**Background**

Research and diagnostic laboratories that run quantitative DNA tests need a benchtop 96-well real-time PCR system: a thermal cycler that also measures fluorescence in every well during each cycle. The instruments stand side by side on benches, under shelves, and a computer runs them. We plan 1,500 a year.

**Goals**

- Take sealed, half-skirted 96-well plates with samples of 20 to 100 µL.
- Cycle the samples between 4 and 100 °C in rooms of 15 to 30 °C, changing by 1 °C/s or faster.
- Let no condensate form under the plate's film.
- Read all wells in each cycle, with dyes excited at 485 nm that emit at 520, 550, 580 and 610 nm.
- Load with one gloved hand. Opening and closing take 15 N at most, and the plate lifts straight out.
- Let the user swab the well seats, and remove whatever carries the plate for washing, without tools.
- Let the user change the light source without tools, for a type that ordinary lamp dealers stock.

**Constraints**

- Plate: 127.76 x 85.48 mm, 8 x 12 wells at 9 mm pitch, 0.2 mL tubes with a 17 degree cone that is 6 mm across at its top.
- At most 400 mm wide, 500 mm deep (without the cord) and 550 mm high, with 100 mm free behind. The sides must stay closed, since neighbours stand against them.
- At most 30 kg, for two people to lift.
- 230 V mains through a detachable cord; one USB connection.
- Anything that heats the samples needs a cut-off that works without the controller.
- Spills at the wells must not reach the electrics. Surfaces are wiped with 70% ethanol.
- The maker is a mid-sized instrument firm with machining, sheet-metal and assembly shops. Outside suppliers offer castings, forgings, pressings, extrusions, plastic and rubber mouldings, printed parts, springs, finishing, optics and electronics.

## Design

**Heat for 96 wells**

1. **Peltier modules heat and cool the block.** Samples must reach 4 °C in a 30 °C room, so a heater with a fan cannot do it. Six 30 x 30 modules sit under an aluminium 6061 block. It is 107 x 71 x 15 mm, with a 122 x 84 flange, 4 mm thick, at its foot. Between the wells, 74 blind holes take out metal and leave 94 cm³, or 94 x 2.43 = 228 J/K. Without them it would be 269 J/K. Full samples add 40 J/K, so 1 °C/s needs about 270 W. Two strings of three modules share 12 A. At 6 A and about 6 V each, the modules make 6 x 36 = 216 W themselves and pump further heat from the sink.

2. **Springs clamp the modules.** Nine disc-spring stacks of 660 N pull the block down: 5,940 N over 5,400 mm² is 1.1 MPa. Rigid screws would lose or gain load as the stack expands.

3. **A heated platen keeps the film dry.** It runs at 105 °C, above the hottest sample. Four springs at 4.2 N/mm, squeezed 7.1 mm with a plate raised, press with 120 N. The platen hangs on 5 mm shoulder screws in 5.4 mm holes. When it is 80 K hotter than its carriage, it grows 144 x 0.000023 x 80 = 0.26 mm across the diagonal, within the 0.4 mm of play.

**Getting the plate in under the optics**

4. **A drawer, not a top lid.** The optics need a tower 249 mm high above the plate. On a lid hinged at the housing's rear edge, 200 mm up, its top front corner would swing on a radius of √(362² + 252²) = 441 mm and reach about 640 mm, past the 550 mm limit. The drawer runs out 168 mm, which puts the plate's rear edge 15 mm in front of the door.

5. **A spring drives the drawer.** A motor would need its own control and pinch protection. Here a 3 mm press frees a push-push latch, and a long spring pushes with 8.3 N shut and 4.5 N open. A one-way damper slows the run out.

6. **The block rises to the plate.** The tubes sit 9.7 mm deep in the wells, so a sliding plate needs vertical movement somewhere. Lowering the cover with its tower would move lamp, camera and leads in every run. Raising the thermal unit moves about 2 kg by 19 mm. Lowered, the block clears the tubes by 4.1 mm. On the way down, the plate holder strips the plate off the block.

7. **One lead screw, four posts.** The screw is Tr8 x 2 and rises in a 12 mm gap between the sink's fins. The lift works against about 120 N from the platen's springs plus 25 N of weight, the platen's included; the motor is rated at 200 N. Bushes have 0.15 mm of play on the posts. A lift plate 27 K warmer than the posts uses up nearly all of it (234 x 0.000023 x 27 = 0.145 mm), so the plate's temperature and the tolerance on the bores' places have still to be worked out. A pin on the lift enters the tray after 1 mm and bolts the drawer before the block reaches the tubes.

**Seeing every well at once**

8. **A camera, not a scanning head.** A scanner would make 96 x 4 = 384 readings a cycle over a hot platen. A camera takes four pictures through a filter wheel. A 16 mm lens on a 2/3 inch sensor sees about 137 x 103 mm at 250 mm; the well centres span 99 x 63.

9. **A field lens looks straight down the wells.** A Fresnel lens of 250 mm focal length lies above the platen. The folded path from it to the front of the camera lens is 170 + 70 = 240 mm, so the view down each 4.6 mm platen hole is close to parallel.

10. **A stock halogen lamp.** A 12 V, 75 W MR16 reflector lamp is a standard type, though the EU no longer allows its sale for general lighting. It slides up out of a spring fork once its socket is pulled off. The price is heat: it needs its own fan and an 80 °C cut-out.

**Cleaning, air and faults**

11. **The heated cover slides back.** Platen, lens and carriage move 100 mm on the drawer guides' upper ledges, after the user opens the door and lifts a latch. With the holder out and the drawer shut, a swab reaches the wells through a hatch.

12. **Air runs front to rear.** It enters grilles in the front and leaves through two 120 mm fans, so the cover's sides stay closed. The grilles' slots end about 7 mm short of the sides; run round the corners, they would open 30 mm of each side, where a neighbour stands. The lower grille's slots narrow inward to about 2.5 mm and keep about 8 x 2.5 x 310 = 6,200 mm² open, more than the 6,020 mm² of vents in the wall behind it. A baffle closes all but about 4 mm of the space under the raised fins.

13. **Cut-offs sit in the power lines.** Each module string has a 128 °C thermal fuse, and a 130 °C thermostat is in series with the platen heater. Gaskets and a gutter round the block lead spills to the front, away from the link board.

14. **Folded steel behind a moulded front.** Moulding the whole housing would need a tool for a shell 390 mm deep. The 30 kg limit leaves room for steel, so only the housing's bowed front is plastic.

**How the pieces are made at 1,500 a year**

- Front panels, tray, holder and retainer: injection moulded, with draft, cored bosses, and slots and rack teeth open along the pull.
- Base, cover, walls and duct: lasered and bent steel.
- Deck, lift plate and motor plate: lasered 6 mm aluminium, with fits reamed afterwards.
- Block, platen, carriage, cheeks and filter wheel: milled, with rounded inside corners.
- Heat sink and guides: sawn from extrusions, then machined.
- Posts, legs, spring rod, lamp cell, hubs and rings: turned.
- Gaskets and fan collar: die cut. Light skirt: lasered foam.
- Bought: modules, motors, fans, latch, damper, lamp, optics, camera, sensors and a 600 W supply. Modules, platen, lamp and fans take 216 + 100 + 75 + 14 = 405 W.

**Order of assembly**

1. Fit feet and earth stud to the base.
2. Build sink, modules and block; add lift plate, motor plate, posts and legs; stand this on the base. Add baffle and duct.
3. Screw the tower's cheeks to the deck and slide in the glasses as its plates go on; then fit heated cover, latch, guides and main board. Screw the deck to the posts.
4. Fit the front wall with lower panel, status bezel, switch and button.
5. Grease and insert the drawer; add stop screw and damper.
6. Fit the rear wall with supply, fans and spring rod.
7. Hang the door, wire, fit the cover, test the earth.

**Check against the brief**

- Plate fit: met; the nest is 128.4 x 86.2 mm, 0.64 and 0.72 mm more than the plate, and the standard lets a plate be 0.5 mm oversize.
- 20 to 100 µL: to be tested. The tube's outside volume within the block is 136 µL, so a full sample comes about level with the block's top.
- 4 to 100 °C, and 1 °C/s: the range is to be tested, but the rate is missed when cooling near 4 °C. In a 30 °C room the six modules pump roughly 150 W there at 6 A, not 270 W. Stronger modules must be chosen from their makers' curves, and the sink, drive and supply checked against them.
- No condensate: to be tested.
- All wells, four bands: field (137 x 103 mm for 99 x 63) and filters met; evenness to be tested.
- One gloved hand, 15 N: 12 N estimated at the end of the push; to be tested. The door's 35 N misses it.
- Plate lifts straight out: met, with 15 mm to spare.
- Holder out without tools: met with the door open, as its rear edge comes 39 mm in front of the front wall. With it shut, the holder's rear corners sit just under the door's rim.
- Swabbing: met with the door open, though the back row lies below the carriage's edge and is reached at a slant. The platen may still be at 105 °C then, and a lock or a warning must be added.
- Lamp change: met where dealers still stock the lamp, but missed in the EU; the fork's force is to be tested. May EU users order it from dealers in special lamps, or should we look for an LED lamp that ordinary dealers stock, which must be bright enough at 485 nm?
- Size: met, 346 x 454 x 488 mm over screw heads, of 400 x 500 x 550. The plug stands 53 mm behind.
- Closed sides: met for the steel cover and the grilles, missed by the door. The open door swings past the left side and needs about 57 mm free there, which takes about the full 400 mm width. A neighbour would block it and keep the user from holder, wells and lamp, so the door must lift off instead of swinging, and its grip, now a notch in the right side, must move to the front. How it hangs on the front wall, what holds it there and how a gloved hand grips it have still to be worked out.
- Mass: met, 25.5 kg of 30; the four feet are rated for 36 kg.
- Mains and USB: met, with a C14 inlet for the detachable cord and one USB type B socket at the rear.
- Independent cut-offs: fitted; tripping to be tested.
- Spills and ethanol: to be tested.
- 1,500 a year: the processes suit it; not costed.

Still open: the drawer stops short if friction in its guides exceeds about 0.22, so they must stay greased. How long the grease lasts has to be tested; a stronger spring would add to the 12 N push. The door's magnets take an estimated 35 N to part, and must give way to weaker ones that still hold it shut; how weak depends on how the new door hangs. A slit of 0.9 mm stays between the raised platen and its light skirt with a standard plate; the skirt must grow from 13 to about 15 mm to close it.

The model that follows still has the hinged door, its magnets, the short skirt and the weak modules, and no lock or warning for the hot platen. We can't release it until these are changed and you have decided on the lamp.

design.py (build123d, millimetres) builds the pieces and their assembly, and ends with product, the parts list, where each made piece names the folder of its shop programs. Part 1 of 3:

FILE: design.py
"""Benchtop 96-well real-time PCR system."""

import functools
import math

from build123d import *


def grid(xs, ys):
    return [(x, y) for x in xs for y in ys]


def pm(half, middle=0):
    return middle - half, middle + half


# Housing; y = 0 is the cover's front edge
W, H, FOOT_H, REAR, CORNER = 340, 488, 10, 390, 18
THIN, THICK = 1.5, 2  # sheet gauges; a brake bend's inner radius is its gauge
FLOOR = FOOT_H + THICK
SIDE = W / 2 - THIN  # inner face of the cover
BASE_LEG, COVER_HEM = 55, 30  # the cover laps the base between these heights
BULKHEAD_Y, LIP, LIP_Z, LIP_X = 2, 22, (185, 462), 98  # end walls and their flanges
BULKHEAD_BACK, PANEL_Y = BULKHEAD_Y + THIN, REAR - THIN
FEET = grid(pm(135), (40, 350))
WALL_SCREW_X, WALL_SCREW_IN, DECK_EDGE_X = pm(80), 13, pm(95)
BASE_SCREWS = grid((60, 330), (43,))
LIP_SCREW_Z = 440
COVER_SCREWS = BASE_SCREWS + grid((BULKHEAD_Y + WALL_SCREW_IN, REAR - WALL_SCREW_IN), (LIP_SCREW_Z,))  # y, z
VENT, VENT_PITCH = 4, 7
CLINCH, STAR_T = {3: (4.2, 6.3, 1.5), 4: (5.4, 7.9, 2)}, 0.4  # hole, body and height of self-clinching nuts; toothed washers

# Front mouldings
FRONT, BOW, WALL, CAP_WALL, DRAFT, SEAM, GAP = 60, 22, 3, 2.5, 1, 1.5, 0.5
BOW_R = ((W / 2) ** 2 + BOW**2) / (2 * BOW)
CHIN_Z, CHIN_BACK, BROW_Z, BROW_BACK, CREASE_R, EDGE_R = 88, 18, 455, 22, 20, 1
BAND_Z, DRAWER_X = (121, 166), 118.5
BAND_MID, CAP_X = sum(BAND_Z) / 2, 144.5
DOOR = (-W / 2, W / 2, BAND_Z[1] + GAP, H, SEAM)  # x0, x1, z0, z1, rim's distance from y = 0
PANEL = (-W / 2, W / 2, FOOT_H, BAND_Z[0] - GAP, SEAM)
DRAWER = (-DRAWER_X, DRAWER_X, *BAND_Z, 5)
BEZEL = (-W / 2, -DRAWER_X - GAP, *BAND_Z, SEAM)
BUTTON = (DRAWER_X + 2 * GAP, W / 2, BAND_Z[0] + GAP, BAND_Z[1] - GAP, 4)
SCOOP_DEEP, SCOOP_R, SCOOP_ARC, SCOOP_Z, SCOOP_BLEND = 28, 364, 680, 175, 20
UPPER_GRILLE, LOWER_GRILLE, SLOTS = (401, 6, 3.2), (44, 5.6, 2.6), 8  # first slot's height, pitch, width
SLOT_END, RIB, RIB_DEEP, RIB_X = 8, 3, 5, (-119, -63.5, 0, 63.5, 119)
BADGE = ((-144, 416), (-97, 416), (-97, 422), (-104, 422), (-104, 428), (-140, 428))  # blank land in the grille
DIMPLE_X, DIMPLE_D, DIMPLE_DEEP = 81, 19, 2.5
DIMPLE_R = ((DIMPLE_D / 2) ** 2 + DIMPLE_DEEP**2) / (2 * DIMPLE_DEEP)
DRAWER_TOP = ((120, -70), (120, -41), (71, -26), (70.5, -5))  # half the plan of the drawer front, with its tongue
SYMBOL_D, SYMBOL_LINE, SYMBOL_Z = 16, 1.6, 145
FILM, LEGEND, LEGEND_Z = (40, 33, 0.5), (14, 3.5), (139, 145, 151)
BOSS_D, INSERT_D, INSERT_L = 9.5, 5, 6  # holes for M4 heat-set inserts, whose knurl stands beyond them
PANEL_BOSSES, BEZEL_BOSSES = grid(pm(140), (30, 104)), grid(pm(15.5, -CAP_X), (BAND_MID,))
LED_BOSSES, LED_Y, LED_BOARD = grid((-CAP_X,), pm(14.5, BAND_MID)), -33, (18, 36)
HINGE_X, HINGE_Y, HINGE_Z, EAR_R, DOOR_SWING = -162, -11, (200, 380), 4.5, 95  # concealed pivots
PIVOT_HOLE, NOTCH, NOTCH_Z = 4.07, (40, 8), 290  # a fingertip in the right-hand rim's notch opens the door
BAR_Y, BAR_END, BAR_BOSSES = -25, -120, grid((-150, -128), pm(65, 290))
BRACKET_T, BRACKET_X, BRACKET_NECK, BRACKET_SCREWS = 3, (-147, -121), 10, grid((-141, -127), pm(75, 290))
SHIELD, SHIELD_Y, SHIELD_Z, SHIELD_BOSSES = (140, 72), -47, 416, grid(pm(45), (388,))  # keeps the lamp's glare in
STRAP, STRAP_Z, STRAP_LOOP, EYELET_D, WASHER = (15, 1), 335, (-17.5, 198), 6, (9, 4.3, 0.8)  # stops the door far from its pivots
STRAP_SCREW = SHIELD_BOSSES[1][0], STRAP_Z
MAGNETS, MAGNET_D, MAGNET_L = grid((150,), (215, 370)), 10, 4
DOOR_SWITCH, SWITCH_MAGNET_Y = (85, 370), -6  # a reed switch puts the lamp out as the door opens
PLUNGER_D, PLUNGER_Y, BUTTON_TRAVEL, SWITCH_TRAVEL, SWITCH_CUT = 6, -26, 2.5, 3, (14, 20)
BUTTON_POSTS = grid(pm(14, CAP_X), pm(11.5, BAND_MID))  # they land on the bulkhead before the switch bottoms
BUTTON_GUIDES, POST_Y, GROMMET = BUTTON_POSTS[::3], BULKHEAD_Y - BUTTON_TRAVEL, (16, 12, 21, 2)
BUTTON_SLEEVE = (7.1, 5.1, 16)  # keeps the button square under a press at its corner

# Plate and bay: SBS plate 127.76 x 85.48, wells 96 at pitch 9, tube 0.2 cones
BAY, PITCH, COLUMNS, ROWS = 72, 9, 12, 8
WELLS = [((i - (COLUMNS - 1) / 2) * PITCH, (j - (ROWS - 1) / 2) * PITCH) for i in range(COLUMNS) for j in range(ROWS)]
CONE = math.tan(math.radians(17 / 2))
PLATE, SKIRT, TUBE_D, TUBE_L, TUBE_CONE = (127.76, 85.48), 7.62, 6, 21, 11
NEST, HOLDER, HOLDER_H, HOLDER_WALL = (128.4, 86.2), (132.4, 118), 7.5, 2  # SBS nest
GRID, GRID_H, GRID_HOLE, GRID_R, SCOOP_D, RIM = (115, 79), 6.6, 7.4, 5, 32, (3, 1)
HOLDER_SLOTS, HOLDER_SLOT = grid(pm(26.5), (-41.3,)), (30, 2.6)
KEY = 4.5  # the cut corner at A12 keys the plate to the holder, and the holder to the tray

# Drawer
STROKE, PUSH_IN = 168, 3
TRAY_X, TRAY_Y, TRAY_Z, TRAY_WALL, RAIL_X = 85, (-44, 266), (142.8, 159), 2.5, 66.6
TONGUE_X, TONGUE_Z, LEDGE_Z = 89.6, (149, 152), 152.5
TRAY_SLOTS, TRAY_SLOT, APRON_Z = 18, (2.5, 7.5, 36), 128  # width, pitch, length
FRONT_BOSSES, BAR_SCREWS, HOLDER_BAR = grid(pm(50), (134,)), grid(pm(70), (BAY - 63.5,)), (147, 7, 2)
TARGET, DRAWER_SENSOR = (-80, 200), (-81, 200)  # a sunk screw's head, and the sensor over it
STOP_LUG, STOP_X, STOP_Z, BUFFER = (10, 5.5), 81, 161.7, (5, 2)  # the lug's distance from the rear, and its height
LOCK, LOCK_PIN, LOCK_HOLE = (-75.8, BAY + 56), (8, 80), 9.2  # a pin on the lift bolts the drawer before the block reaches the tubes
MODULE, TEETH, DAMPER_Y, DAMPER_D, DAMPER_SCREWS = 0.8, 28, 60, 24.5, 16.5
RACK_Z = TRAY_Z[0] - 1.25 * MODULE
DAMPER_Z = RACK_Z - MODULE * TEETH / 2 - 0.1
GUIDE_X, GUIDE_Y, GUIDE_L, GUIDE_WEB, GUIDE_Z, GUIDE_SCREW = 90, 141, 270, 3, 114, (84, 125)
GUIDE_SEAT = 6  # thickness at the threads of the stop and guide screws
GUIDE_DOWEL = 110
STOP_Y = TRAY_Y[1] - STOP_LUG[0] - BUFFER[1] - STROKE - 2
ROD_X, ROD_Z, ROD_D, ROD_L, ROD_THREAD, ROD_NOTCH = 76, 149, 8, 305, 12, 10.2  # a domed screw in its tip keeps spring and washer on
DRAWER_SPRING = dict(wire=0.7, outer=10.5, active_coils=115, free_length=490, fitted_length=PANEL_Y - TRAY_Y[1] - 1.6)
LATCH_X, LATCH_Y, LATCH_Z, LATCH_CUT = 45, TRAY_Y[1] + PUSH_IN + 1.5, sum(TONGUE_Z) / 2, (16, 10)
JAW_AT, JAW_SWING, BARB = (3.5, 14), 8.9, 1.4
LATCH_SCREWS = grid(pm(9, LATCH_X), (LATCH_Y + 15,))

# Lift
PLATE_T, LIFT, LEAD = 6, 19, 2
MOTOR_Z, LIFT_Z, DECK_Z, DECK_X = 53, 66, 197, 120
LIFT_TOP, DECK_TOP = LIFT_Z + PLATE_T, DECK_Z + PLATE_T
POSTS, POST_D, SLIDE_D, LIFT_PLATE = grid(pm(108), pm(45)), 16, 12, (246, 132)
POST_CHAMFER, POST_THREAD, LEG_THREAD, TOMMY_D = 0.4, 15, 13, 4
SLIDE_PLAY = 0.15  # lets the lift plate run 27 K warmer than the posts
SPIGOT_D, SPIGOT_L, FIT = 9, 5, 0.03  # FIT: a spigot's play, and a dowel's grip
DOWEL, DOWEL_HOLE = (3, 12), 3.1  # dowels and spigots keep the wells under the platen's holes
BUSH_D, BUSH_L, BUSH_FLANGE = 18, 16, (24, 3)
POST_L, LEG_L = DECK_Z - MOTOR_Z - PLATE_T, MOTOR_Z - FLOOR
SLIDE_L = BUSH_L + LIFT
NEMA17, NEMA11, PILOT_D = (42.3, 40, 31, 3), (28, 32, 23, 2.5), 22  # side, length, screw pitch, thread
NUT_SCREWS, LIFT_SENSOR = [(8, 0), (0, 8), (-8, 0), (0, -8)], (-70, 25)

# Thermal unit
SINK, SINK_BASE, SINK_WALL, FIN, FIN_PITCH, FINS, FIN_GAP = (132, 132, 45), 9, 9, 2, 6.4, 8, 12
SINK_GAP = 1  # insulating washers keep the sink's heat from the lift plate
SINK_Z = LIFT_TOP + SINK_GAP
SINK_TOP = SINK_Z + SINK[2]
SINK_SCREWS, SINK_DOWELS, BLOCK_DOWELS, DOWEL_IN_BLOCK = grid(pm(61.5), pm(40)), grid(pm(61.5), (0,)), grid(pm(27), (0,)), 3
PELTIER, PELTIER_T, PELTIER_LEAD, PELTIER_X = 30, 4, 11, (-36, 0, 36)
PELTIERS, CLAMP_SCREWS = grid(PELTIER_X, pm(19.5)), grid(PELTIER_X, (-38.5, 0, 38.5))  # 9 x 660 N pull the block down: 1.1 MPa on the modules
CLAMP_POCKET, CLAMP_SEAT, CLAMP_THREAD, DISC_STACK = 10, 7, 5, 4.25  # the seat's depth below the sink's top; a stack is 4.8 free
BLOCK, FLANGE, BLOCK_R = (107, 71, 15), (122, 84, 4), 4
BLOCK_Z = SINK_TOP + PELTIER_T
WELL_D, WELL_TIP, WELL_DEEP, CORE_D, CORE_DEEP = 5.6, 3, 10.3, 5.5, 9.5  # tube 0.2 hole
CORES = [(x + PITCH / 2, y + PITCH / 2) for x, y in WELLS if x < 49 and y < 31 and (x + PITCH / 2, y + PITCH / 2) not in CLAMP_SCREWS]
PROBE_D, PROBE_L, PROBE_X, BOARD_T = 2, 10, -5, 1.6
FUSE, FUSE_X, FUSE_LEGS, LAND_Y, RETURN_Y = (4, 11), 30, 22, 43.9, 50.8
FUSE_Y = (FLANGE[1] + FUSE[0]) / 2
BLOCK_GASKET, BOARD_GASKET = (2, 1.35), (3, 2)  # free and squeezed
RETAINER, RETAINER_WALL, RETAINER_Z = (130, 113), 3, SINK_TOP + BOARD_T + BOARD_GASKET[1]
EARS, RETAINER_SCREWS = (131, 131, 3), grid(pm(61), pm(61))
GUTTER, GUTTER_WALL, SPOUT = (122, 104, 2.5), 1.6, 30  # a rim leads spills and condensate to the front, away from the board
LINK_BOARD, LINK_TONGUE, LINK_PLUGS = (132, 114), 20, ((-77, 0), (-74, 20))
DUCT_X, DUCT_Y, DUCT_TOP, DUCT_FOOT, BAFFLE_Z = 63, 139.5, 137.5, 18, 88
DUCT_SCREWS, BAFFLE_SCREWS = grid(pm(DUCT_X + 11), (170, 360)), grid(pm(45), (DUCT_Y + 13,))

# Heated cover; with its latch lifted it slides back, and the wells can be swabbed through the door
COVER_SLIDE, CARRIAGE_X, CARRIAGE_Y, CARRIAGE_TAIL, CARRIAGE_PLAY = 100, 74, (BULKHEAD_BACK, BAY + 70), (30, 70), 0.3
CARRIAGE_TOP = DECK_Z - CARRIAGE_PLAY
CARRIAGE_Z, COVER_STOPS = CARRIAGE_TOP - PLATE_T, grid(pm(45), (CARRIAGE_Y[1] + COVER_SLIDE + 2,))
COVER_LATCH, LATCH_PIN, LATCH_LIFT = (68, 15), 4, 5
HATCH_X, HATCH_TOP, FLAP_LAP, FLAP_SCREWS, KNOB_Z = 57, 310, 5, grid(pm(34), (16,)), 250
LENS, LENS_R, LENS_PLAY, LENS_SEAT, BEAM, LIGHT_SKIRT = (125, 80, 3), 3, 0.6, 3.3, (109, 73), (119, 83, 13)
PLATEN_X, PLATEN_Y, PLATEN_Z, PLATEN_T, PLATEN_HOLE = 70, (-64, 74), 165, 8, 4.6
PLATEN_TOP, PLATEN_R, WINDOW_R = PLATEN_Z + PLATEN_T, 6, 3
WINDOW, WINDOW_PLAY, FRAME, FRAME_OPEN, HEATER_T = (114, 78, 1.5), 1, (136, 96), (107, 71), 0.5
FRAME_SCREWS, HANGERS, CUTOUT_Y = grid(pm(63), pm(30)), grid(pm(45), pm(56)), 63
HANGER_L, HANGER_HOLE, HANGER_POCKET = 20, 5.4, 9.5  # the holes leave the hot platen room to grow on its cool hangers
HANGER_SEAT = CARRIAGE_Z - HANGER_L - PLATEN_Z
PLATEN_SPRING = dict(wire=1.1, outer=10, active_coils=5, free_length=22.5, fitted_length=CARRIAGE_Z - PLATEN_TOP)
PLATEN_STOPS, PLATEN_STOP, HEATER_LEADS = grid(pm(22), (-56,)), 13, 27
PLATEN_GIVE = CARRIAGE_Z - PLATEN_STOP - PLATEN_TOP

# Optics
TOWER_X, TOWER_Y, TOWER_TOP, SHROUD_X = 60, (BAY - 44, BAY + 74), 452, 70
CHEEK_X, GROOVE, OPTIC_T, FLAP_Y = TOWER_X + PLATE_T / 2, 3, 3, TOWER_Y[0] + 0.5
GROOVE_W, CAMERA_Z, LAMP_Z = OPTIC_T + 0.4, 365, 425
OPTICS = {"Beam splitter": (BAY, CAMERA_Z, 45, 80, 70), "Fold mirror": (BAY, LAMP_Z, -45, 60, -14)}  # y, z, tilt, length, the groove's run to the edge
TOWER_FEET, TOWER_SCREW_Z = (BAY - 30, BAY + 60), (235, 420)
COUNTERSINK, LAMP_CUTOUT = 6.9, (48, 395)  # the cut-out puts the lamp out if its air fails
LAMP_CUTOUT_SCREWS = grid(LAMP_CUTOUT[:1], pm(12, LAMP_CUTOUT[1]))
FILTER_D, FILTER_T, SEAT_D, SEAT_DEEP, APERTURE = 25, 3, 25.2, 5, 22
RING_D, RING_L = SEAT_D + 0.06, SEAT_DEEP - FILTER_T - 0.15  # pressed flush, it spares the glass
WHEEL_D, WHEEL_R, WHEEL_Y, FLAG, FLAG_HOLE = 104, 36, TOWER_Y[1] - 5, (31, -31), 11  # the home flag is a hole
FILTERS = [(WHEEL_R, 0), (0, WHEEL_R), (-WHEEL_R, 0), (0, -WHEEL_R)]
WHEEL_Z, SHUTTER_R, SHUTTER_D, SHUTTER_Y = CAMERA_Z - WHEEL_R, 52, 30, TOWER_Y[0] + 5
SHUTTER_Z, SHUTTER_SWING = LAMP_Z - SHUTTER_R, math.degrees(math.asin((TOWER_X - SHUTTER_D / 2) / SHUTTER_R))
HUB_D, HUB_L, HUB_BORE, HUB_SCREWS, SHAFT_D = 20, 7, 5.02, grid(pm(6.5), (0,)), 5
CELL_D, CELL_L, CELL_BORE, CELL_SCREW, LAMP_D, LAMP_RIM = 70, 22, 45, 30, 50, 2  # MR16 rim
CELL_Y, CELL_DEEP, RIM_SEAT = TOWER_Y[0] - THICK - CELL_L, CELL_L - SEAT_DEEP - 2, (LAMP_D + 0.5, LAMP_RIM - 0.5)
CLIP_T, CLIP_TONGUE, CLIP_SCREWS = 0.8, (16, 12), grid(pm(17), (-25,))
CLIP_RAMP, CLIP_R, CLIP_TIP = 20, 4 * CLIP_T, 5  # the tongues' tips turn up as a lead-in for the lamp's rim
CAMERA_POSTS, CAMERA_POST, CAMERA_L = grid(pm(24), pm(14)), 35, 40
CAMERA_Y = TOWER_Y[1] + THICK + CAMERA_POST

# Electrics
MAIN_BOARD, MAIN_Y, MAIN_Z, USB_X = (210, 150), 311, DECK_TOP + 10, -70
MAIN_SCREWS = grid((-100, 0, 100), pm(70))
SUPPLY, SUPPLY_Z, SUPPLY_SCREWS = (225, 124, 41), 298, grid(pm(75), pm(25))
TERMINALS = [SUPPLY_Z - 54.25 + 9.5 * k for k in range(9)]
FAN, FAN_T, FAN_BORE, FAN_Z, FAN_SCREWS = 120, 38, 115.6, (74.5, 423), grid(pm(52.5), pm(52.5))
INLET, INLET_CUT = (135, 60), (27.5, 32)  # IEC 60320 C14
STUD, BASE_STUD, FRONT_STUD, INLET_STUD = (135, 110), (112, 185), (135, 75), (110, 60)  # earth of rear panel, base and bulkhead; the inlet's has its own
INLET_PINS, PLUG_L = ((-7, 3), (7, 3), (0, 7)), 50

CLEAR = {2.5: 2.9, 3: 3.4, 4: 4.5, 5: 5.5, 6: 6.6}
THREAD_PITCH = {2.5: 0.45, 3: 0.5, 4: 0.7, 5: 0.8, 6: 1, 8: 1}
CUT, COMMON, BOTTOM = Mode.SUBTRACT, Mode.INTERSECT, (Align.CENTER, Align.CENTER, Align.MIN)
UP, DOWN, FORE, AFT, LEFT, RIGHT = Rot(), Rot(180, 0, 0), Rot(90, 0, 0), Rot(-90, 0, 0), Rot(0, -90, 0), Rot(0, 90, 0)  # where a piece's own z points

TIES = {  # cable tie mounts: what each sticks to, where, the way it faces, and its turn
    "lift": ("Lift plate-1", (-108, BAY, LIFT_TOP), UP, 0),
    "guide front": ("Guide-2", (-GUIDE_X - GUIDE_WEB, 190, 180), LEFT, 90),
    "guide rear": ("Guide-2", (-GUIDE_X - GUIDE_WEB, 262, 180), LEFT, 90),
    "floor motor": ("Base-1", (-110, BAY, FLOOR), UP, 0),
    "floor left": ("Base-1", (-138, 215, FLOOR), UP, 90),
    "floor front": ("Base-1", (138, 110, FLOOR), UP, 90),
    "floor rear": ("Base-1", (138, 250, FLOOR), UP, 90),
    "mains low": ("Rear panel-1", (150, PANEL_Y, 165), FORE, 90),
    "mains high": ("Rear panel-1", (150, PANEL_Y, 260), FORE, 90),
    "sink fan": ("Rear panel-1", (-145, PANEL_Y, 150), FORE, 90),
    "lamp fan": ("Rear panel-1", (-135, PANEL_Y, 330), FORE, 90),
    "deck front": ("Deck-1", (-88, 70, DECK_TOP), UP, 90),
    "deck rear": ("Deck-1", (-102, 190, DECK_TOP), UP, 90),
    "lid": ("Carriage-1", (0, 200, CARRIAGE_Z), DOWN, 90),
    "lid loop": ("Deck-1", (-105, 290, DECK_Z), DOWN, 0),
    "cheek high": ("Right cheek-1", (TOWER_X + PLATE_T, 70, 370), RIGHT, 90),
    "cheek low": ("Right cheek-1", (TOWER_X + PLATE_T, 128, 285), RIGHT, 0),
}


def slab(x, y, z, mode=Mode.ADD):
    with Locations((x[0], y[0], z[0])):
        Box(x[1] - x[0], y[1] - y[0], z[1] - z[0], align=Align.MIN, mode=mode)


def rods(d, length, places, mode=Mode.ADD):
    with Locations(*places):
        Cylinder(d / 2, length, align=BOTTOM, mode=mode)


def circles(d, places, mode=CUT):
    with Locations(*places):
        Circle(d / 2, mode=mode)


def windows(size, places=((0, 0),), r=1, mode=CUT):
    with Locations(*places):
        RectangleRounded(*size[:2], r, mode=mode)


def cut_corner(size, y=0):
    with Locations((size[0] / 2, y + size[1] / 2)):
        RegularPolygon(KEY, 4, mode=CUT)


def tapped(d, depth, places):
    """Blind threads, entered from each place's own z."""
    with Locations(*places):
        Hole(d / 2, depth)
        Hole((d - THREAD_PITCH[d]) / 2, depth + 3 * THREAD_PITCH[d])


def level(z, points, way=UP, y=0):
    return [Pos(p[0], p[1] + y, z) * way for p in points]


def upright(y, points, way, z=0):
    return [Pos(p[0], y, p[1] + z) * way for p in points]


def sideways(x, points):
    return [Pos(side * x, *p) * way for side, way in ((-1, LEFT), (1, RIGHT)) for p in points]


def square(pitch, x=0, y=0):
    return grid(pm(pitch / 2, x), pm(pitch / 2, y))


def mirrored(half):
    return [*half, *[(-x, y) for x, y in reversed(half)]]


def bent(plane, span, t, path, r=None):
    """Sheet that follows the square corners of its middle line, and spans a range along the plane's normal."""
    points = [Vector(p) for p in path]
    normals = [Vector(0, 0, 1).cross(b - a).normalized() * t / 2 for a, b in zip(points, points[1:])]
    outs = [normals[0], *(a + b for a, b in zip(normals, normals[1:])), normals[-1]]
    with BuildSketch() as section:
        Polygon(*[p - o for p, o in zip(points, outs)], *[p + o for p, o in zip(points, outs)][::-1], align=None)
        for p, o, a, b in zip(points[1:], outs[1:], normals, normals[1:]):
            inward = math.copysign(1, a.cross(b).Z)
            fillet(section.vertices().sort_by_distance(p - o * inward)[0], (r or t) + t)
            fillet(section.vertices().sort_by_distance(p + o * inward)[0], r or t)
    extrude(plane.offset(span[0]) * section.sketch, span[1] - span[0], dir=plane.z_dir)


# Front mouldings


def face_y(x):
    return BOW_R - FRONT - math.sqrt(BOW_R**2 - x**2)


def on_face(x, z):
    return Pos(x, face_y(x), z) * Rot(0, 0, math.degrees(math.asin(x / BOW_R))) * FORE


@functools.cache
def bow(inset=0):
    """All that lies behind the bowed front, whose brow and chin lean back."""
    centre = BOW_R - FRONT
    with BuildPart() as body:
        with BuildSketch(Plane.YZ) as profile:
            Polygon((CHIN_BACK - FRONT, FOOT_H), (centre, FOOT_H), (centre, H), (BROW_BACK - FRONT, H), (-FRONT, BROW_Z), (-FRONT, CHIN_Z), align=None)
            if inset:
                offset(amount=-inset, kind=Kind.INTERSECTION)
            fillet(profile.vertices().group_by(Axis.X)[0], CREASE_R - inset)
        revolve(axis=Axis((0, centre, 0), (0, 0, 1)))
    return body.part.rotate(Axis((0, centre, 0), (0, 0, 1)), 180)


@functools.cache
def facia(patch, inset=0):
    """One patch of the front as a drafted solid; with an inset, the room inside it."""
    x0, x1, z0, z1, rim = patch
    with BuildPart() as body:
        with BuildSketch(Plane.XZ.offset(rim)):
            windows((W - 2 * inset, H - FOOT_H - 2 * inset), [(0, (H + FOOT_H) / 2)], CORNER - inset, Mode.ADD)
            with Locations((x0 + inset, z0 + inset)):
                Rectangle(x1 - x0 - 2 * inset, z1 - z0 - 2 * inset, align=Align.MIN, mode=COMMON)
        extrude(amount=FRONT, taper=DRAFT)
        add(bow(inset), mode=COMMON)
    return body.part


@functools.cache
def eased(body):
    """A patch with the edge round its face rounded."""
    with BuildPart() as rounded:
        add(body)
        walls = rounded.faces().filter_by(lambda face: abs(face.normal_at().Y) < 0.1)
        fillet(walls.edges().filter_by(lambda edge: edge.bounding_box().max.Y < -2 * SLOT_END), EDGE_R)
    return rounded.part


def bosses(wall, end, places, d=BOSS_D, bore=INSERT_D, seat=INSERT_L + 1, core=INSERT_D - 0.4):
    """Cored bosses from the inside of the front to y = end."""
    with BuildPart() as posts:
        for size, amount, taper, mode in ((d, FRONT + end, -0.6, Mode.ADD), (bore + 0.06, seat, 0.6, CUT), (core, FRONT + end, 0.6, CUT)):
            with BuildSketch(Plane.XZ.offset(-end)):
                circles(size, places, Mode.ADD)
            extrude(amount=amount, taper=taper, mode=mode)
        add(bow(wall), mode=COMMON)
    return posts.part


def grille_slots(first, pitch, width):
    with BuildPart() as slots:
        with BuildSketch(Plane.YZ):
            with Locations(*[(0, first + k * pitch) for k in range(SLOTS)]):
                Polygon((-SLOT_END, 0.4 - width / 2), (-SLOT_END, width / 2 - 0.4), (-FRONT - 1, width / 2 + 0.1), (-FRONT - 1, -width / 2 - 0.1), align=None)
        extrude(amount=W, both=True)
        with BuildSketch(Plane.XZ):  # they end short of the sides, where neighbours stand
            windows((W - 2 * SLOT_END, H), [(0, H / 2)], 1, Mode.ADD)
        extrude(amount=FRONT + 2, taper=-DRAFT, mode=COMMON)
    return slots.part


def grille_ribs(first, pitch, width):
    with BuildPart() as ribs:
        with BuildSketch(Plane.XZ):
            with Locations(*grid(RIB_X, (first + (SLOTS - 1) * pitch / 2,))):
                Rectangle(RIB - 1, (SLOTS + 0.5) * pitch)
        extrude(amount=FRONT, taper=-0.6)
        add(bow(WALL), mode=COMMON)
        add(bow(WALL + RIB_DEEP), mode=CUT)
    return ribs.part


def scoop(inset=0):
    deepest = SCOOP_DEEP - FRONT
    with BuildPart() as hollow:
        with BuildSketch(Plane.YZ):
            circles(2 * (SCOOP_ARC + inset), [(deepest - SCOOP_ARC, SCOOP_Z)], Mode.ADD)
            with Locations((deepest - SCOOP_R, BAND_MID)):
                Rectangle(2 * SCOOP_R, BROW_Z - BAND_MID, align=Align.MIN, mode=COMMON)
        revolve(axis=Axis((0, deepest - SCOOP_R, 0), (0, 0, 1)), revolution_arc=60)
    return hollow.part.rotate(Axis((0, deepest - SCOOP_R, 0), (0, 0, 1)), -30)


def door_body(inset=0):
    with BuildPart() as body:
        add(facia(DOOR, inset))
        add(scoop(inset), mode=CUT)
        arch = [e for e in body.edges() if abs(e.center().X) < DRAWER_X and SCOOP_Z + 20 < e.center().Z < UPPER_GRILLE[0]]
        fillet(arch, SCOOP_BLEND - inset)
    return body.part


def door_notch():
    with BuildPart() as notch:
        with BuildSketch(Plane.XZ):
            windows((4 * WALL, NOTCH[0]), [(W / 2, NOTCH_Z)], 1, Mode.ADD)
        extrude(amount=SEAM + NOTCH[1], taper=3)
    return notch.part


def make_door():
    with BuildPart() as slots:
        add(grille_slots(*UPPER_GRILLE))
        with BuildSketch(Plane.XZ):
            Polygon(*BADGE, align=None)
        extrude(amount=FRONT + 2, taper=DRAFT, mode=CUT)
    with BuildPart() as door:
        add(eased(door_body()))
        add([eased(door_body(WALL)), slots.part, door_notch()], mode=CUT)
        add([grille_ribs(*UPPER_GRILLE), bosses(WALL, BAR_Y, BAR_BOSSES), bosses(WALL, SHIELD_Y, SHIELD_BOSSES)])
        for y, places in ((BULKHEAD_Y, MAGNETS), (SWITCH_MAGNET_Y, [DOOR_SWITCH])):
            add(bosses(WALL, y - 1, places, MAGNET_D + 3, MAGNET_D + 0.1, MAGNET_L - 1, MAGNET_D - 1.5))
    return door.part


def make_lower_panel():
    with BuildPart() as panel:
        add(eased(facia(PANEL)))
        add([eased(facia(PANEL, WALL)), grille_slots(*LOWER_GRILLE)], mode=CUT)
        add([grille_ribs(*LOWER_GRILLE), bosses(WALL, BULKHEAD_Y, PANEL_BOSSES)])
    return panel.part


DIMPLE = on_face(DIMPLE_X, BAND_MID) * Pos(0, 0, DIMPLE_R - DIMPLE_DEEP) * Rot(90, 0, 90)  # the centre of its sphere


def make_drawer_front():
    with BuildPart() as room:
        add(bow(9))  # the lower rim is shallow
        slab(pm(W), pm(FRONT), (FOOT_H, BAND_MID), COMMON)
    with BuildPart() as hollow:
        add(eased(facia(DRAWER, CAP_WALL)))
        with Locations(DIMPLE):
            Sphere(DIMPLE_R + CAP_WALL, mode=CUT)
    with BuildPart() as front:
        add(eased(facia(DRAWER)))
        add(hollow.part, mode=CUT)
        with BuildSketch():
            Polygon(*mirrored(DRAWER_TOP), align=None)
        extrude(amount=H, mode=COMMON)
        add(room.part, mode=CUT)
        with Locations(DIMPLE):
            Sphere(DIMPLE_R, mode=CUT)
        add(bosses(CAP_WALL, TRAY_Y[0], FRONT_BOSSES))
    return front.part


def make_power_button():
    with BuildPart() as symbol:
        with BuildSketch(Plane.XZ):
            with Locations((CAP_X - 1, SYMBOL_Z)):
                Circle(SYMBOL_D / 2)
                Circle(SYMBOL_D / 2 - SYMBOL_LINE, mode=CUT)
                windows((3 * SYMBOL_LINE, SYMBOL_D / 2), [(0, SYMBOL_D / 2)])
                windows((SYMBOL_LINE, 7), [(0, 6.5)], 0.7, Mode.ADD)
        extrude(amount=FRONT)
        add(bow(0.8), mode=CUT)
    with BuildPart() as button:
        add(eased(facia(BUTTON)))
        add([eased(facia(BUTTON, CAP_WALL)), symbol.part], mode=CUT)
        add([bosses(CAP_WALL, PLUNGER_Y + 7, [(CAP_X, BAND_MID)], BOSS_D, PLUNGER_D, 7, PLUNGER_D - 1), bosses(CAP_WALL, POST_Y, BUTTON_POSTS, 8.5)])
    return button.part


FILM_SEAT = on_face(-CAP_X, BAND_MID) * Pos(0, 0, -FILM[2] - 0.2)


def make_status_bezel():
    with BuildPart() as screens:  # they keep each lamp's light to its own legend
        with BuildSketch(Plane.XZ.offset(0.2 - LED_Y)):
            with Locations(*[(-CAP_X, (a + b) / 2) for a, b in zip(LEGEND_Z, LEGEND_Z[1:])]):
                Rectangle(LED_BOARD[0], 1.2)
        extrude(amount=FRONT / 3, taper=-0.6)
        add(bow(CAP_WALL), mode=COMMON)
    with BuildPart() as bezel:
        add(eased(facia(BEZEL)))
        add(eased(facia(BEZEL, CAP_WALL)), mode=CUT)
        with BuildSketch(Plane(FILM_SEAT)):
            RectangleRounded(FILM[0] + 0.4, FILM[1] + 0.4, 1.7)
        extrude(amount=2, taper=-15, mode=CUT)
        with BuildSketch(Plane.XZ.offset(-LED_Y)):
            windows(LEGEND, grid((-CAP_X,), LEGEND_Z), 1, Mode.ADD)  # the lamps shine through these
        extrude(amount=FRONT / 2, mode=CUT)
        add([screens.part, bosses(CAP_WALL, BULKHEAD_Y, BEZEL_BOSSES, 8.5), bosses(CAP_WALL, LED_Y, LED_BOSSES, 5, 1.8, 5.5, 1.7)])
    return bezel.part


def flat_ring(outer, inner, t, r=2, holes=(), d=0):
    """A flat frame, or a plain sheet if it has no inner size."""
    with BuildPart() as ring:
        with BuildSketch():
            RectangleRounded(*outer[:2], r)
            if inner:
                windows(inner, r=max(r - (outer[0] - inner[0]) / 2, 1))
            if holes:
                circles(d, holes)
        extrude(amount=t)
    return ring.part


def make_status_film():
    return flat_ring(FILM, None, FILM[2], 1.5)


def make_status_board():
    return flat_ring(LED_BOARD, None, BOARD_T, 1, [(0, z - BAND_MID) for _, z in LED_BOSSES], 2.4)


def make_glare_shield():
    return flat_ring(SHIELD, None, THIN, 4, [(x, z - SHIELD_Z) for x, z in SHIELD_BOSSES], CLEAR[4])


def make_hinge_bar():
    low, high = HINGE_Z[0] + 0.5 + THICK / 2, HINGE_Z[1] - 0.5 - THICK / 2
    web = BAR_Y + THICK / 2
    with BuildPart() as bar:
        bent(Plane.YZ, (HINGE_X - EAR_R + 0.5, BAR_END), THICK, [(HINGE_Y + EAR_R, low), (web, low), (web, high), (HINGE_Y + EAR_R, high)])
        with BuildSketch():
            Polygon((HINGE_X - EAR_R, BAR_Y), (BAR_END + 1, BAR_Y), (BAR_END + 1, HINGE_Y + EAR_R), (HINGE_X - EAR_R + 3, HINGE_Y + EAR_R), (HINGE_X - EAR_R, HINGE_Y + EAR_R - 3), align=None)
            circles(PIVOT_HOLE, [(HINGE_X, HINGE_Y)])
        extrude(amount=H, mode=COMMON)
        rods(CLEAR[4], THICK, upright(BAR_Y, BAR_BOSSES, AFT), CUT)
    return bar.part


def make_hinge_bracket():
    low, high, web = HINGE_Z[0] - BRACKET_T / 2, HINGE_Z[1] + BRACKET_T / 2, BULKHEAD_Y - BRACKET_T / 2
    left, right = BRACKET_X
    tip = HINGE_Y - 1 - BRACKET_NECK
    with BuildPart() as bracket:
        bent(Plane.YZ, (HINGE_X - EAR_R, right), BRACKET_T, [(tip, low), (web, low), (web, high), (tip, high)])
        with BuildSketch():  # the goose neck lets the door's rim swing past
            Polygon((left, BULKHEAD_Y), (left, HINGE_Y - 1), (HINGE_X, HINGE_Y - 1), (HINGE_X, HINGE_Y - EAR_R), (HINGE_X + 6, tip), (right, tip), (right, BULKHEAD_Y), align=None)
            circles(2 * EAR_R, [(HINGE_X, HINGE_Y)], Mode.ADD)
            circles(3, [(HINGE_X, HINGE_Y)])
        extrude(amount=H, mode=COMMON)
        rods(3, BRACKET_T, upright(BULKHEAD_Y, BRACKET_SCREWS, FORE), CUT)
    return bracket.part


# Chassis


def make_base():
    x, z = SIDE - THICK / 2, FOOT_H + THICK / 2
    with BuildPart() as base:
        bent(Plane.XZ, (-REAR, 0), THICK, [(-x, BASE_LEG), (-x, z), (x, z), (x, BASE_LEG)], CORNER - THICK)
        with BuildSketch():
            circles(CLINCH[4][0], FEET, Mode.ADD)
            circles(4, [BASE_STUD], Mode.ADD)
            circles(CLEAR[6], [(x, BAY + y) for x, y in POSTS], Mode.ADD)
            circles(CLEAR[3], DUCT_SCREWS + BAFFLE_SCREWS + grid(WALL_SCREW_X, (BULKHEAD_Y + WALL_SCREW_IN, REAR - WALL_SCREW_IN)), Mode.ADD)
        extrude(amount=FLOOR, mode=CUT)
        rods(CLINCH[3][0], THICK, sideways(SIDE - THICK, BASE_SCREWS), CUT)
    return base.part


def make_cover():
    x, z = SIDE + THIN / 2, H - THIN / 2
    with BuildPart() as cover:
        bent(Plane.XZ, (-REAR, 0), THIN, [(-x, COVER_HEM), (-x, z), (x, z), (x, COVER_HEM)], CORNER - THIN)
        rods(CLEAR[3], THIN, sideways(SIDE, COVER_SCREWS), CUT)
    return cover.part


def end_wall(y, way):
    """An end wall whose outer face lies at y, with three flanges that point along way."""
    middle, tip, screw = y + way * THIN / 2, y + way * LIP, y + way * WALL_SCREW_IN
    x, low, high = SIDE - THIN / 2, FLOOR + 2 * THIN + 1, H - THIN - 0.5
    with BuildPart() as wall:
        with BuildSketch(Plane.XZ.offset(-middle)):
            windows((2 * (SIDE - 2 * THIN - 1), high - low), [(0, (low + high) / 2)], CORNER - 4, Mode.ADD)
        extrude(amount=THIN / 2, both=True)
        bent(Plane.XY, LIP_Z, THIN, [(-x, tip), (-x, middle), (x, middle), (x, tip)])
        bent(Plane.YZ, pm(LIP_X), THIN, [(tip, FLOOR + THIN / 2), (middle, FLOOR + THIN / 2), (middle, BASE_LEG)])
        rods(CLINCH[3][0], THIN, sideways(SIDE - THIN, [(screw, LIP_SCREW_Z)]) + level(FLOOR, grid(WALL_SCREW_X, (screw,))), CUT)
        rods(CLEAR[3], THIN, upright(middle - THIN / 2, grid(DECK_EDGE_X, (DECK_Z + PLATE_T / 2,)), AFT), CUT)
    return wall.part


def make_bulkhead():
    with BuildPart() as bulkhead:
        add(end_wall(BULKHEAD_Y, 1))
        with BuildSketch(Plane.XZ.offset(-BULKHEAD_Y)):
            windows((2 * GUIDE_X + 4, 40), [(0, BAND_MID + 2)], 2, Mode.ADD)  # drawer
            windows((2 * TOWER_X, 60), [(0, CARRIAGE_Z)], 2, Mode.ADD)  # way to the block; the carriage stops on its sides
            windows((164, HATCH_TOP - DECK_TOP), [(0, (HATCH_TOP + DECK_TOP) / 2)], 6, Mode.ADD)
            windows((130, 122), [(0, LAMP_Z - 14)], 10, Mode.ADD)  # lamp and its air
            windows((VENT, 80), grid([k * VENT_PITCH for k in range(-9, 10)], (78,)), 1.9, Mode.ADD)  # air to the heat sink
            windows(SWITCH_CUT, [(CAP_X, BAND_MID)], 0.3, Mode.ADD)
            circles(GROMMET[0], [(-CAP_X, BAND_MID)], Mode.ADD)  # status harness
            circles(BUTTON_SLEEVE[0], BUTTON_GUIDES, Mode.ADD)
            circles(8.4, [DOOR_SWITCH], Mode.ADD)
            circles(4, [FRONT_STUD], Mode.ADD)
            circles(CLEAR[4], [*PANEL_BOSSES, *BEZEL_BOSSES, STRAP_SCREW], Mode.ADD)
            circles(CLEAR[3], BRACKET_SCREWS, Mode.ADD)
        extrude(amount=-THIN, mode=CUT)
    return bulkhead.part


def make_rear_panel():
    with BuildPart() as panel:
        add(end_wall(REAR, -1))
        with BuildSketch(Plane.XZ.offset(-REAR)):
            for z in FAN_Z:
                for x in (k * VENT_PITCH for k in range(-7, 8)):
                    reach = math.sqrt((FAN_BORE / 2) ** 2 - x**2)
                    windows((VENT, reach - 4), grid((x,), pm(reach / 2, z)), 1.9, Mode.ADD)
                circles(5.2, [(x, z + dz) for x, dz in FAN_SCREWS], Mode.ADD)
            windows(INLET_CUT, [INLET], 1, Mode.ADD)
            windows((14, 13), [(USB_X, MAIN_Z + BOARD_T + 5.5)], 1, Mode.ADD)  # USB type B
            circles(CLEAR[4], [(x, SUPPLY_Z + z) for x, z in SUPPLY_SCREWS], Mode.ADD)
            circles(CLEAR[5], [(ROD_X, ROD_Z)], Mode.ADD)
            circles(4, [STUD, INLET_STUD], Mode.ADD)
        extrude(amount=THIN, mode=CUT)
    return panel.part


def make_duct():
    x, low, top = DUCT_X + THIN / 2, FLOOR + THIN / 2, DUCT_TOP - THIN / 2
    with BuildPart() as duct:
        bent(Plane.XZ, (LIP + 1 - REAR, -DUCT_Y), THIN, [(-x - DUCT_FOOT, low), (-x, low), (-x, top), (x, top), (x, low), (x + DUCT_FOOT, low)])
        rods(CLINCH[3][0], THIN, level(FLOOR, DUCT_SCREWS), CUT)
    return duct.part


def make_baffle():
    """Shuts off the air below the raised fins."""
    y, z = DUCT_Y + THIN / 2, FLOOR + THIN / 2
    with BuildPart() as baffle:
        bent(Plane.YZ, pm(DUCT_X - 0.5), THIN, [(y + 20, z), (y, z), (y, BAFFLE_Z)])
        rods(CLINCH[3][0], THIN, level(FLOOR, BAFFLE_SCREWS), CUT)
    return baffle.part


def make_fan_collar():
    """Keeps the air from turning back between fan and duct."""
    return flat_ring((2 * DUCT_X, 2 * (DUCT_TOP - THIN - FAN_Z[0])), None, 3, 2, [(0, 0)], FAN_BORE)


# Drawer


def tray_room():
    """The hollows under the tray: a channel in each rail, the rod's notch, and the space under the floor."""
    front, rear = TRAY_Y[0] + TRAY_WALL, TRAY_Y[1] - TRAY_WALL
    inner, outer = RAIL_X + TRAY_WALL, TRAY_X - TRAY_WALL
    with BuildPart() as room:
        for x, width, top in ((0, 2 * RAIL_X, LEDGE_Z), *[(x, outer - inner, TRAY_Z[1]) for x in pm((inner + outer) / 2)]):
            with BuildSketch(Plane.XY.offset(TRAY_Z[0] - 3)):
                windows((width, rear - front), [(x, (front + rear) / 2)], 1, Mode.ADD)
            extrude(amount=top - TRAY_WALL - TRAY_Z[0] + 3, taper=DRAFT)
        with BuildSketch(Plane.XZ.offset(-TRAY_Y[1])):
            with Locations((ROD_X, ROD_Z)):
                Circle(ROD_NOTCH / 2)
                Polygon(*mirrored([(ROD_NOTCH / 2 + 0.2, -9), (ROD_NOTCH / 2, 0)]), align=None)
        extrude(amount=TRAY_WALL + 1, both=True)
    return room.part


def make_tray():
    (front, rear), (low, top), parting = TRAY_Y, TRAY_Z, TONGUE_Z[0]
    pitch, flank = math.pi * MODULE, MODULE * math.tan(math.radians(20))
    with BuildPart() as tray:
        for amount in (top - parting, low - parting):
            with BuildSketch(Plane.XY.offset(parting)):
                windows((2 * TRAY_X, rear - front), [(0, (front + rear) / 2)], 1, Mode.ADD)
            extrude(amount=abs(amount), dir=(0, 0, amount), taper=0.6)
        slab(pm(TONGUE_X), (front + 14, rear - 2), TONGUE_Z)
        add(tray_room(), mode=CUT)
        edges = (front + TRAY_WALL, BAY - HOLDER[1] / 2 - 0.3 - TRAY_WALL), pm(HOLDER[1] / 2 + 0.3, BAY), (BAY + HOLDER[1] / 2 + 0.3 + TRAY_WALL, rear - TRAY_WALL)
        with BuildSketch(Plane.XY.offset(LEDGE_Z)):  # three wells; the holder lies in the middle one
            for y0, y1 in edges:
                windows((2 * RAIL_X, y1 - y0), [(0, (y0 + y1) / 2)], 1, Mode.ADD)
                if y0 < BAY < y1:
                    cut_corner((2 * RAIL_X, y1 - y0), BAY)
        extrude(amount=top - LEDGE_Z, taper=-DRAFT, mode=CUT)
        with BuildSketch(Plane.XY.offset(LEDGE_Z)):
            windows((2 * RAIL_X - 8, HOLDER[1] - 10), [(0, BAY)], 3, Mode.ADD)
            with Locations((0, BAY - 68 - TRAY_SLOT[2] / 2)), GridLocations(TRAY_SLOT[1], 0, TRAY_SLOTS, 1):
                Rectangle(TRAY_SLOT[0], TRAY_SLOT[2])
        extrude(amount=-TRAY_WALL - 0.1, mode=CUT)
        with BuildSketch(Plane.XY.offset(low)):  # apron for the drawer front's screws
            with Locations((0, front + TRAY_WALL / 2 - 0.05)):
                Rectangle(120, TRAY_WALL + 0.1)
        extrude(amount=low - APRON_Z, dir=(0, 0, -1), taper=0.5)
        with BuildSketch(Plane.XZ.offset(-front)):
            with Locations(*FRONT_BOSSES):
                Circle(CLEAR[4] / 2)
                Polygon((-CLEAR[4] / 2, 0), (-CLEAR[4] / 2 - 0.2, -8), (CLEAR[4] / 2 + 0.2, -8), (CLEAR[4] / 2, 0), align=None)
        extrude(amount=2 * TRAY_WALL, both=True, mode=CUT)
        with BuildSketch(Plane.YZ.offset(TRAY_X - TRAY_WALL + 0.05)):  # rack
            with Locations(*[(DAMPER_Y + (k + 0.5) * pitch, RACK_Z) for k in range(-4, round(STROKE / pitch) + 5)]):
                Polygon(*mirrored([(pitch / 4 - flank - 0.03, -MODULE), (pitch / 4 + 1.25 * flank - 0.03, 1.25 * MODULE)]), align=None)
        extrude(amount=TRAY_WALL - 0.2)
        with BuildSketch(Plane.XY.offset(parting)):  # the barb that the latch holds
            with Locations((LATCH_X, LATCH_Y)):
                Polygon((-3, -6), (0, -6), (0, 3.05), (BARB, 3.05), (BARB, 4), (-1, 9), (-3, 9), align=None)
        extrude(amount=TONGUE_Z[1] - parting)
        with BuildSketch(Plane.XY.offset(top)):  # the lug whose buffer meets the stop screw, in line with the spring
            with Locations((STOP_X, rear - STOP_LUG[0] + WALL / 2)):
                Rectangle(7, WALL)
        extrude(amount=STOP_LUG[1], taper=0.6)
        with BuildSketch(Plane.XY.offset(top - TRAY_WALL)):  # the lock pin rises between these ribs
            with Locations(*grid(LOCK[:1], pm(LOCK_HOLE / 2 + 1.1, LOCK[1]))):
                Rectangle(TRAY_X - RAIL_X - TRAY_WALL, 2)
        extrude(amount=top - TRAY_WALL - low, dir=(0, 0, -1), taper=0.6)
        rods(LOCK_HOLE, TRAY_WALL, level(top, [LOCK], DOWN), CUT)
        with Locations(*level(parting + 1, [TARGET])):
            Cone(3.4, 4.6, top - parting - 2, align=BOTTOM)
        rods(6, 2.4, level(top, [TARGET], DOWN), CUT)
        with Locations(*level(parting + 1, BAR_SCREWS)):
            Cone(3, 3.2, top - parting - 2, align=BOTTOM)
        rods(2.4, 10, level(parting, [TARGET, *BAR_SCREWS]), CUT)
    return tray.part


def holder_room():
    """The hollows under the holder: one for the block, and one in each broad strip."""
    with BuildPart() as room:
        with BuildSketch():
            strip = (HOLDER[1] - NEST[1]) / 2
            windows((HOLDER[0] - 2 * HOLDER_WALL, strip - 2 * HOLDER_WALL), grid((0,), pm((NEST[1] + strip) / 2)), 1, Mode.ADD)
            cut_corner([size - 2 * HOLDER_WALL for size in HOLDER])
        extrude(amount=HOLDER_H - HOLDER_WALL, taper=DRAFT)
        with Locations(*grid((0,), pm(NEST[1] / 2 - 3))):
            Cone(SCOOP_D / 2 - 5, SCOOP_D / 2 + 2.5, HOLDER_H, align=BOTTOM, mode=CUT)
        with BuildSketch():
            RectangleRounded(GRID[0] - 2 * HOLDER_WALL, GRID[1] - 2 * HOLDER_WALL, GRID_R - HOLDER_WALL)
        extrude(amount=GRID_H - HOLDER_WALL, taper=DRAFT)
    return room.part


def make_plate_holder():
    with BuildPart() as holder:
        with BuildSketch():
            RectangleRounded(*HOLDER, 2)
            cut_corner(HOLDER)
        extrude(amount=HOLDER_H, taper=0.6)
        with BuildSketch(Plane.XY.offset(HOLDER_WALL)):
            RectangleRounded(*NEST, 0.6)  # corners stay clear of the plate's
            cut_corner(NEST)
        extrude(amount=HOLDER_H, taper=-0.6, mode=CUT)
        with BuildSketch(Plane.XY.offset(HOLDER_H - 1)):
            RectangleRounded(*NEST, 0.6)
            cut_corner(NEST)
        extrude(amount=1.5, taper=-40, mode=CUT)  # lead-in
        with Locations(*level(HOLDER_WALL, grid((0,), pm(NEST[1] / 2 - 3)))):  # finger scoops
            Cone(SCOOP_D / 2 - 5.5, SCOOP_D / 2, HOLDER_H - HOLDER_WALL, align=BOTTOM, mode=CUT)
        with BuildSketch(Plane.XY.offset(HOLDER_WALL)):
            RectangleRounded(*GRID, GRID_R)
        extrude(amount=GRID_H - HOLDER_WALL, taper=DRAFT)
        add(holder_room(), mode=CUT)
        with BuildSketch():
            circles(GRID_HOLE, WELLS, Mode.ADD)
            windows(HOLDER_SLOT, HOLDER_SLOTS, 0.5, Mode.ADD)
        extrude(amount=HOLDER_H, mode=CUT)
    return holder.part


def make_rim_gasket():
    return flat_ring(GRID, [size - 2 * RIM[0] for size in GRID], RIM[1], GRID_R)


def make_holder_bar():
    return flat_ring(HOLDER_BAR, None, HOLDER_BAR[2], 3, grid(pm(BAR_SCREWS[1][0]), (0,)), 3.2)

def guide_section():
    """x, z of the right-hand guide: a web with a rib for the stop screw, a flange for the deck with a ledge for the carriage, and two lips round the tray's tongue."""
    inner, outer, lip, low, high = GUIDE_X, GUIDE_X + GUIDE_WEB, TRAY_X + 1, TONGUE_Z[0] - 0.1, TONGUE_Z[1] + 0.2
    rib = [(outer, STOP_Z - 5), (inner + GUIDE_SEAT, STOP_Z - 5), (inner + GUIDE_SEAT, STOP_Z + 5), (outer, STOP_Z + 5)]
    ledge = [(CARRIAGE_X + x, CARRIAGE_Z + z) for x, z in ((0, 0), (-4, 0), (-4, -2.5), (2.5, -2.5))]
    return [(inner, GUIDE_Z), (outer, GUIDE_Z), *rib, (outer, DECK_Z), (CARRIAGE_X, DECK_Z), *ledge, (ledge[-1][0], DECK_Z - GUIDE_SEAT), (inner, DECK_Z - GUIDE_SEAT),
            (inner, high + 2.5), (lip, high + 2.5), (lip, high), (inner, high), (inner, low), (lip, low), (lip, low - 2.5), (inner, low - 2.5)]


def make_guide():
    with BuildPart() as guide:
        with BuildSketch(Plane.XZ):
            Polygon(*guide_section(), align=None)
        extrude(amount=GUIDE_L / 2, both=True)
        with BuildSketch(Plane.YZ.offset(GUIDE_X)):  # drilled alike at both ends, so that it serves either side
            for y in pm(GUIDE_Y - DAMPER_Y):
                circles(DAMPER_D + 0.5, [(y, DAMPER_Z)], Mode.ADD)
                circles(2.5, grid(pm(DAMPER_SCREWS, y), (DAMPER_Z,)), Mode.ADD)
            circles(4, grid(pm(GUIDE_Y - STOP_Y), (STOP_Z,)), Mode.ADD)
        extrude(amount=GUIDE_SEAT, mode=CUT)
        for d, x, y in ((4, *GUIDE_SCREW), (DOWEL_HOLE, GUIDE_SCREW[0], GUIDE_DOWEL), (8.4, -DRAWER_SENSOR[0], DRAWER_SENSOR[1] - GUIDE_Y)):
            rods(d, GUIDE_SEAT, level(DECK_Z - GUIDE_SEAT, grid((x,), pm(y))), CUT)
    return guide.part


def make_latch_bracket():
    """It also takes the push of a slammed drawer."""
    y, z = LATCH_Y + BRACKET_T / 2, DECK_Z - BRACKET_T / 2
    with BuildPart() as bracket:
        bent(Plane.YZ, pm(20, LATCH_X), BRACKET_T, [(y, LATCH_Z - 10), (y, z), (y + 28, z)])
        slab(pm(LATCH_CUT[0] / 2 + 0.1, LATCH_X), pm(BRACKET_T, y), pm(LATCH_CUT[1] / 2 + 0.1, LATCH_Z), CUT)
        rods(CLEAR[3], BRACKET_T, level(DECK_Z - BRACKET_T, LATCH_SCREWS), CUT)
    return bracket.part


def make_spring_rod():
    with BuildPart() as rod:
        Cylinder(ROD_D / 2, ROD_L, align=BOTTOM)
        tapped(5, ROD_THREAD, [DOWN, Pos(0, 0, ROD_L)])
    return rod.part


def make_spring(wire, outer, fitted_length, **_):
    return make_ring(outer, outer - 2 * wire, fitted_length)


# Lift


def make_motor_plate():
    with BuildPart() as plate:
        with BuildSketch():
            RectangleRounded(*LIFT_PLATE, 8)
            circles(SPIGOT_D, POSTS)
            circles(PILOT_D + 0.4, [(0, 0)])
            circles(CLEAR[3], square(NEMA17[2]))
            circles(8.4, [LIFT_SENSOR])
        extrude(amount=PLATE_T)
    return plate.part


def make_lift_plate():
    with BuildPart() as plate:
        with BuildSketch():
            RectangleRounded(*LIFT_PLATE, 8)
            circles(BUSH_D, POSTS)
            circles(10.5, [(0, 0)])
            circles(3, NUT_SCREWS)
            circles(CLEAR[4], SINK_SCREWS)
            circles(DOWEL[0] - FIT, SINK_DOWELS)
            circles(LOCK_PIN[0] - FIT, [(LOCK[0], LOCK[1] - BAY)])
        extrude(amount=PLATE_T)
    return plate.part


def make_post():
    with BuildPart() as post:
        Cylinder((SLIDE_D - SLIDE_PLAY) / 2, SLIDE_L, align=BOTTOM)
        rods(POST_D, POST_L - SLIDE_L, [(0, 0, SLIDE_L)])  # its shoulder is the lift's upper stop
        rods(SPIGOT_D - FIT, POST_L + 2 * SPIGOT_L, [(0, 0, -SPIGOT_L)])
        chamfer([post.edges().sort_by(Axis.Z)[k] for k in (0, -1)], POST_CHAMFER)
        tapped(6, POST_THREAD, [Pos(0, 0, -SPIGOT_L) * DOWN, Pos(0, 0, POST_L + SPIGOT_L)])
        rods(TOMMY_D, POST_D, [Pos(0, POST_D / 2, POST_L / 2) * FORE], CUT)
    return post.part


def make_leg():
    with BuildPart() as leg:
        Cylinder(POST_D / 2, LEG_L, align=BOTTOM)
        tapped(6, LEG_THREAD, [DOWN, Pos(0, 0, LEG_L)])
        rods(TOMMY_D, POST_D, [Pos(0, POST_D / 2, LEG_L / 2) * FORE], CUT)
    return leg.part


def make_deck():
    with BuildPart() as deck:
        with BuildSketch():
            windows((2 * DECK_X, PANEL_Y - BULKHEAD_BACK), [(0, (PANEL_Y + BULKHEAD_BACK) / 2)], 3, Mode.ADD)
            windows((2 * HATCH_X, 2 * (TOWER_Y[0] + COVER_SLIDE + 6)), r=3)
            circles(SPIGOT_D, [(x, BAY + y) for x, y in POSTS])
            circles(4, COVER_STOPS)
            circles(DOWEL[0] - FIT, grid(pm(GUIDE_SCREW[0]), pm(GUIDE_DOWEL, GUIDE_Y)))
            circles(CLEAR[4], grid(pm(GUIDE_SCREW[0]), pm(GUIDE_SCREW[1], GUIDE_Y)))
            circles(3, LATCH_SCREWS + [(x, MAIN_Y + y) for x, y in MAIN_SCREWS])
            circles(8, [DRAWER_SENSOR, COVER_LATCH])
        extrude(amount=PLATE_T)
        with Locations(*level(0, grid(pm(CHEEK_X), TOWER_FEET), DOWN)):
            CounterSinkHole(CLEAR[3] / 2, COUNTERSINK / 2, counter_sink_angle=90)
        edge = grid(DECK_EDGE_X, (PLATE_T / 2,))
        tapped(3, 8, upright(BULKHEAD_BACK, edge, FORE) + upright(PANEL_Y, edge, AFT))
    return deck.part


# Thermal unit


def sink_section():
    """x, z of the heat sink: fins hang from the base between two walls, and leave a gap for the lead screw."""
    root, half = SINK[2] - SINK_BASE, [(SINK[0] / 2, SINK[2]), (SINK[0] / 2, 0), (SINK[0] / 2 - SINK_WALL, 0)]
    half.append((SINK[0] / 2 - SINK_WALL, root))
    for x in (FIN_GAP / 2 + k * FIN_PITCH for k in reversed(range(FINS))):
        half += [(x + FIN, root), (x + FIN, 0), (x, 0), (x, root)]
    return mirrored(half)[::-1]


def make_heat_sink():
    with BuildPart() as sink:
        with BuildSketch(Plane.XZ):
            Polygon(*sink_section(), align=None)
        extrude(amount=SINK[1] / 2, both=True)
        tapped(4, 10, level(0, SINK_SCREWS, DOWN))
        tapped(3, 8, level(SINK[2], RETAINER_SCREWS))
        with Locations(*level(0, CLAMP_SCREWS, DOWN)):
            CounterBoreHole(CLEAR[3] / 2, CLAMP_POCKET / 2, SINK[2] - CLAMP_SEAT)
        rods(DOWEL_HOLE, PLATE_T, SINK_DOWELS, CUT)
        rods(DOWEL[0] - FIT, PLATE_T, level(SINK[2], BLOCK_DOWELS, DOWN), CUT)
    return sink.part
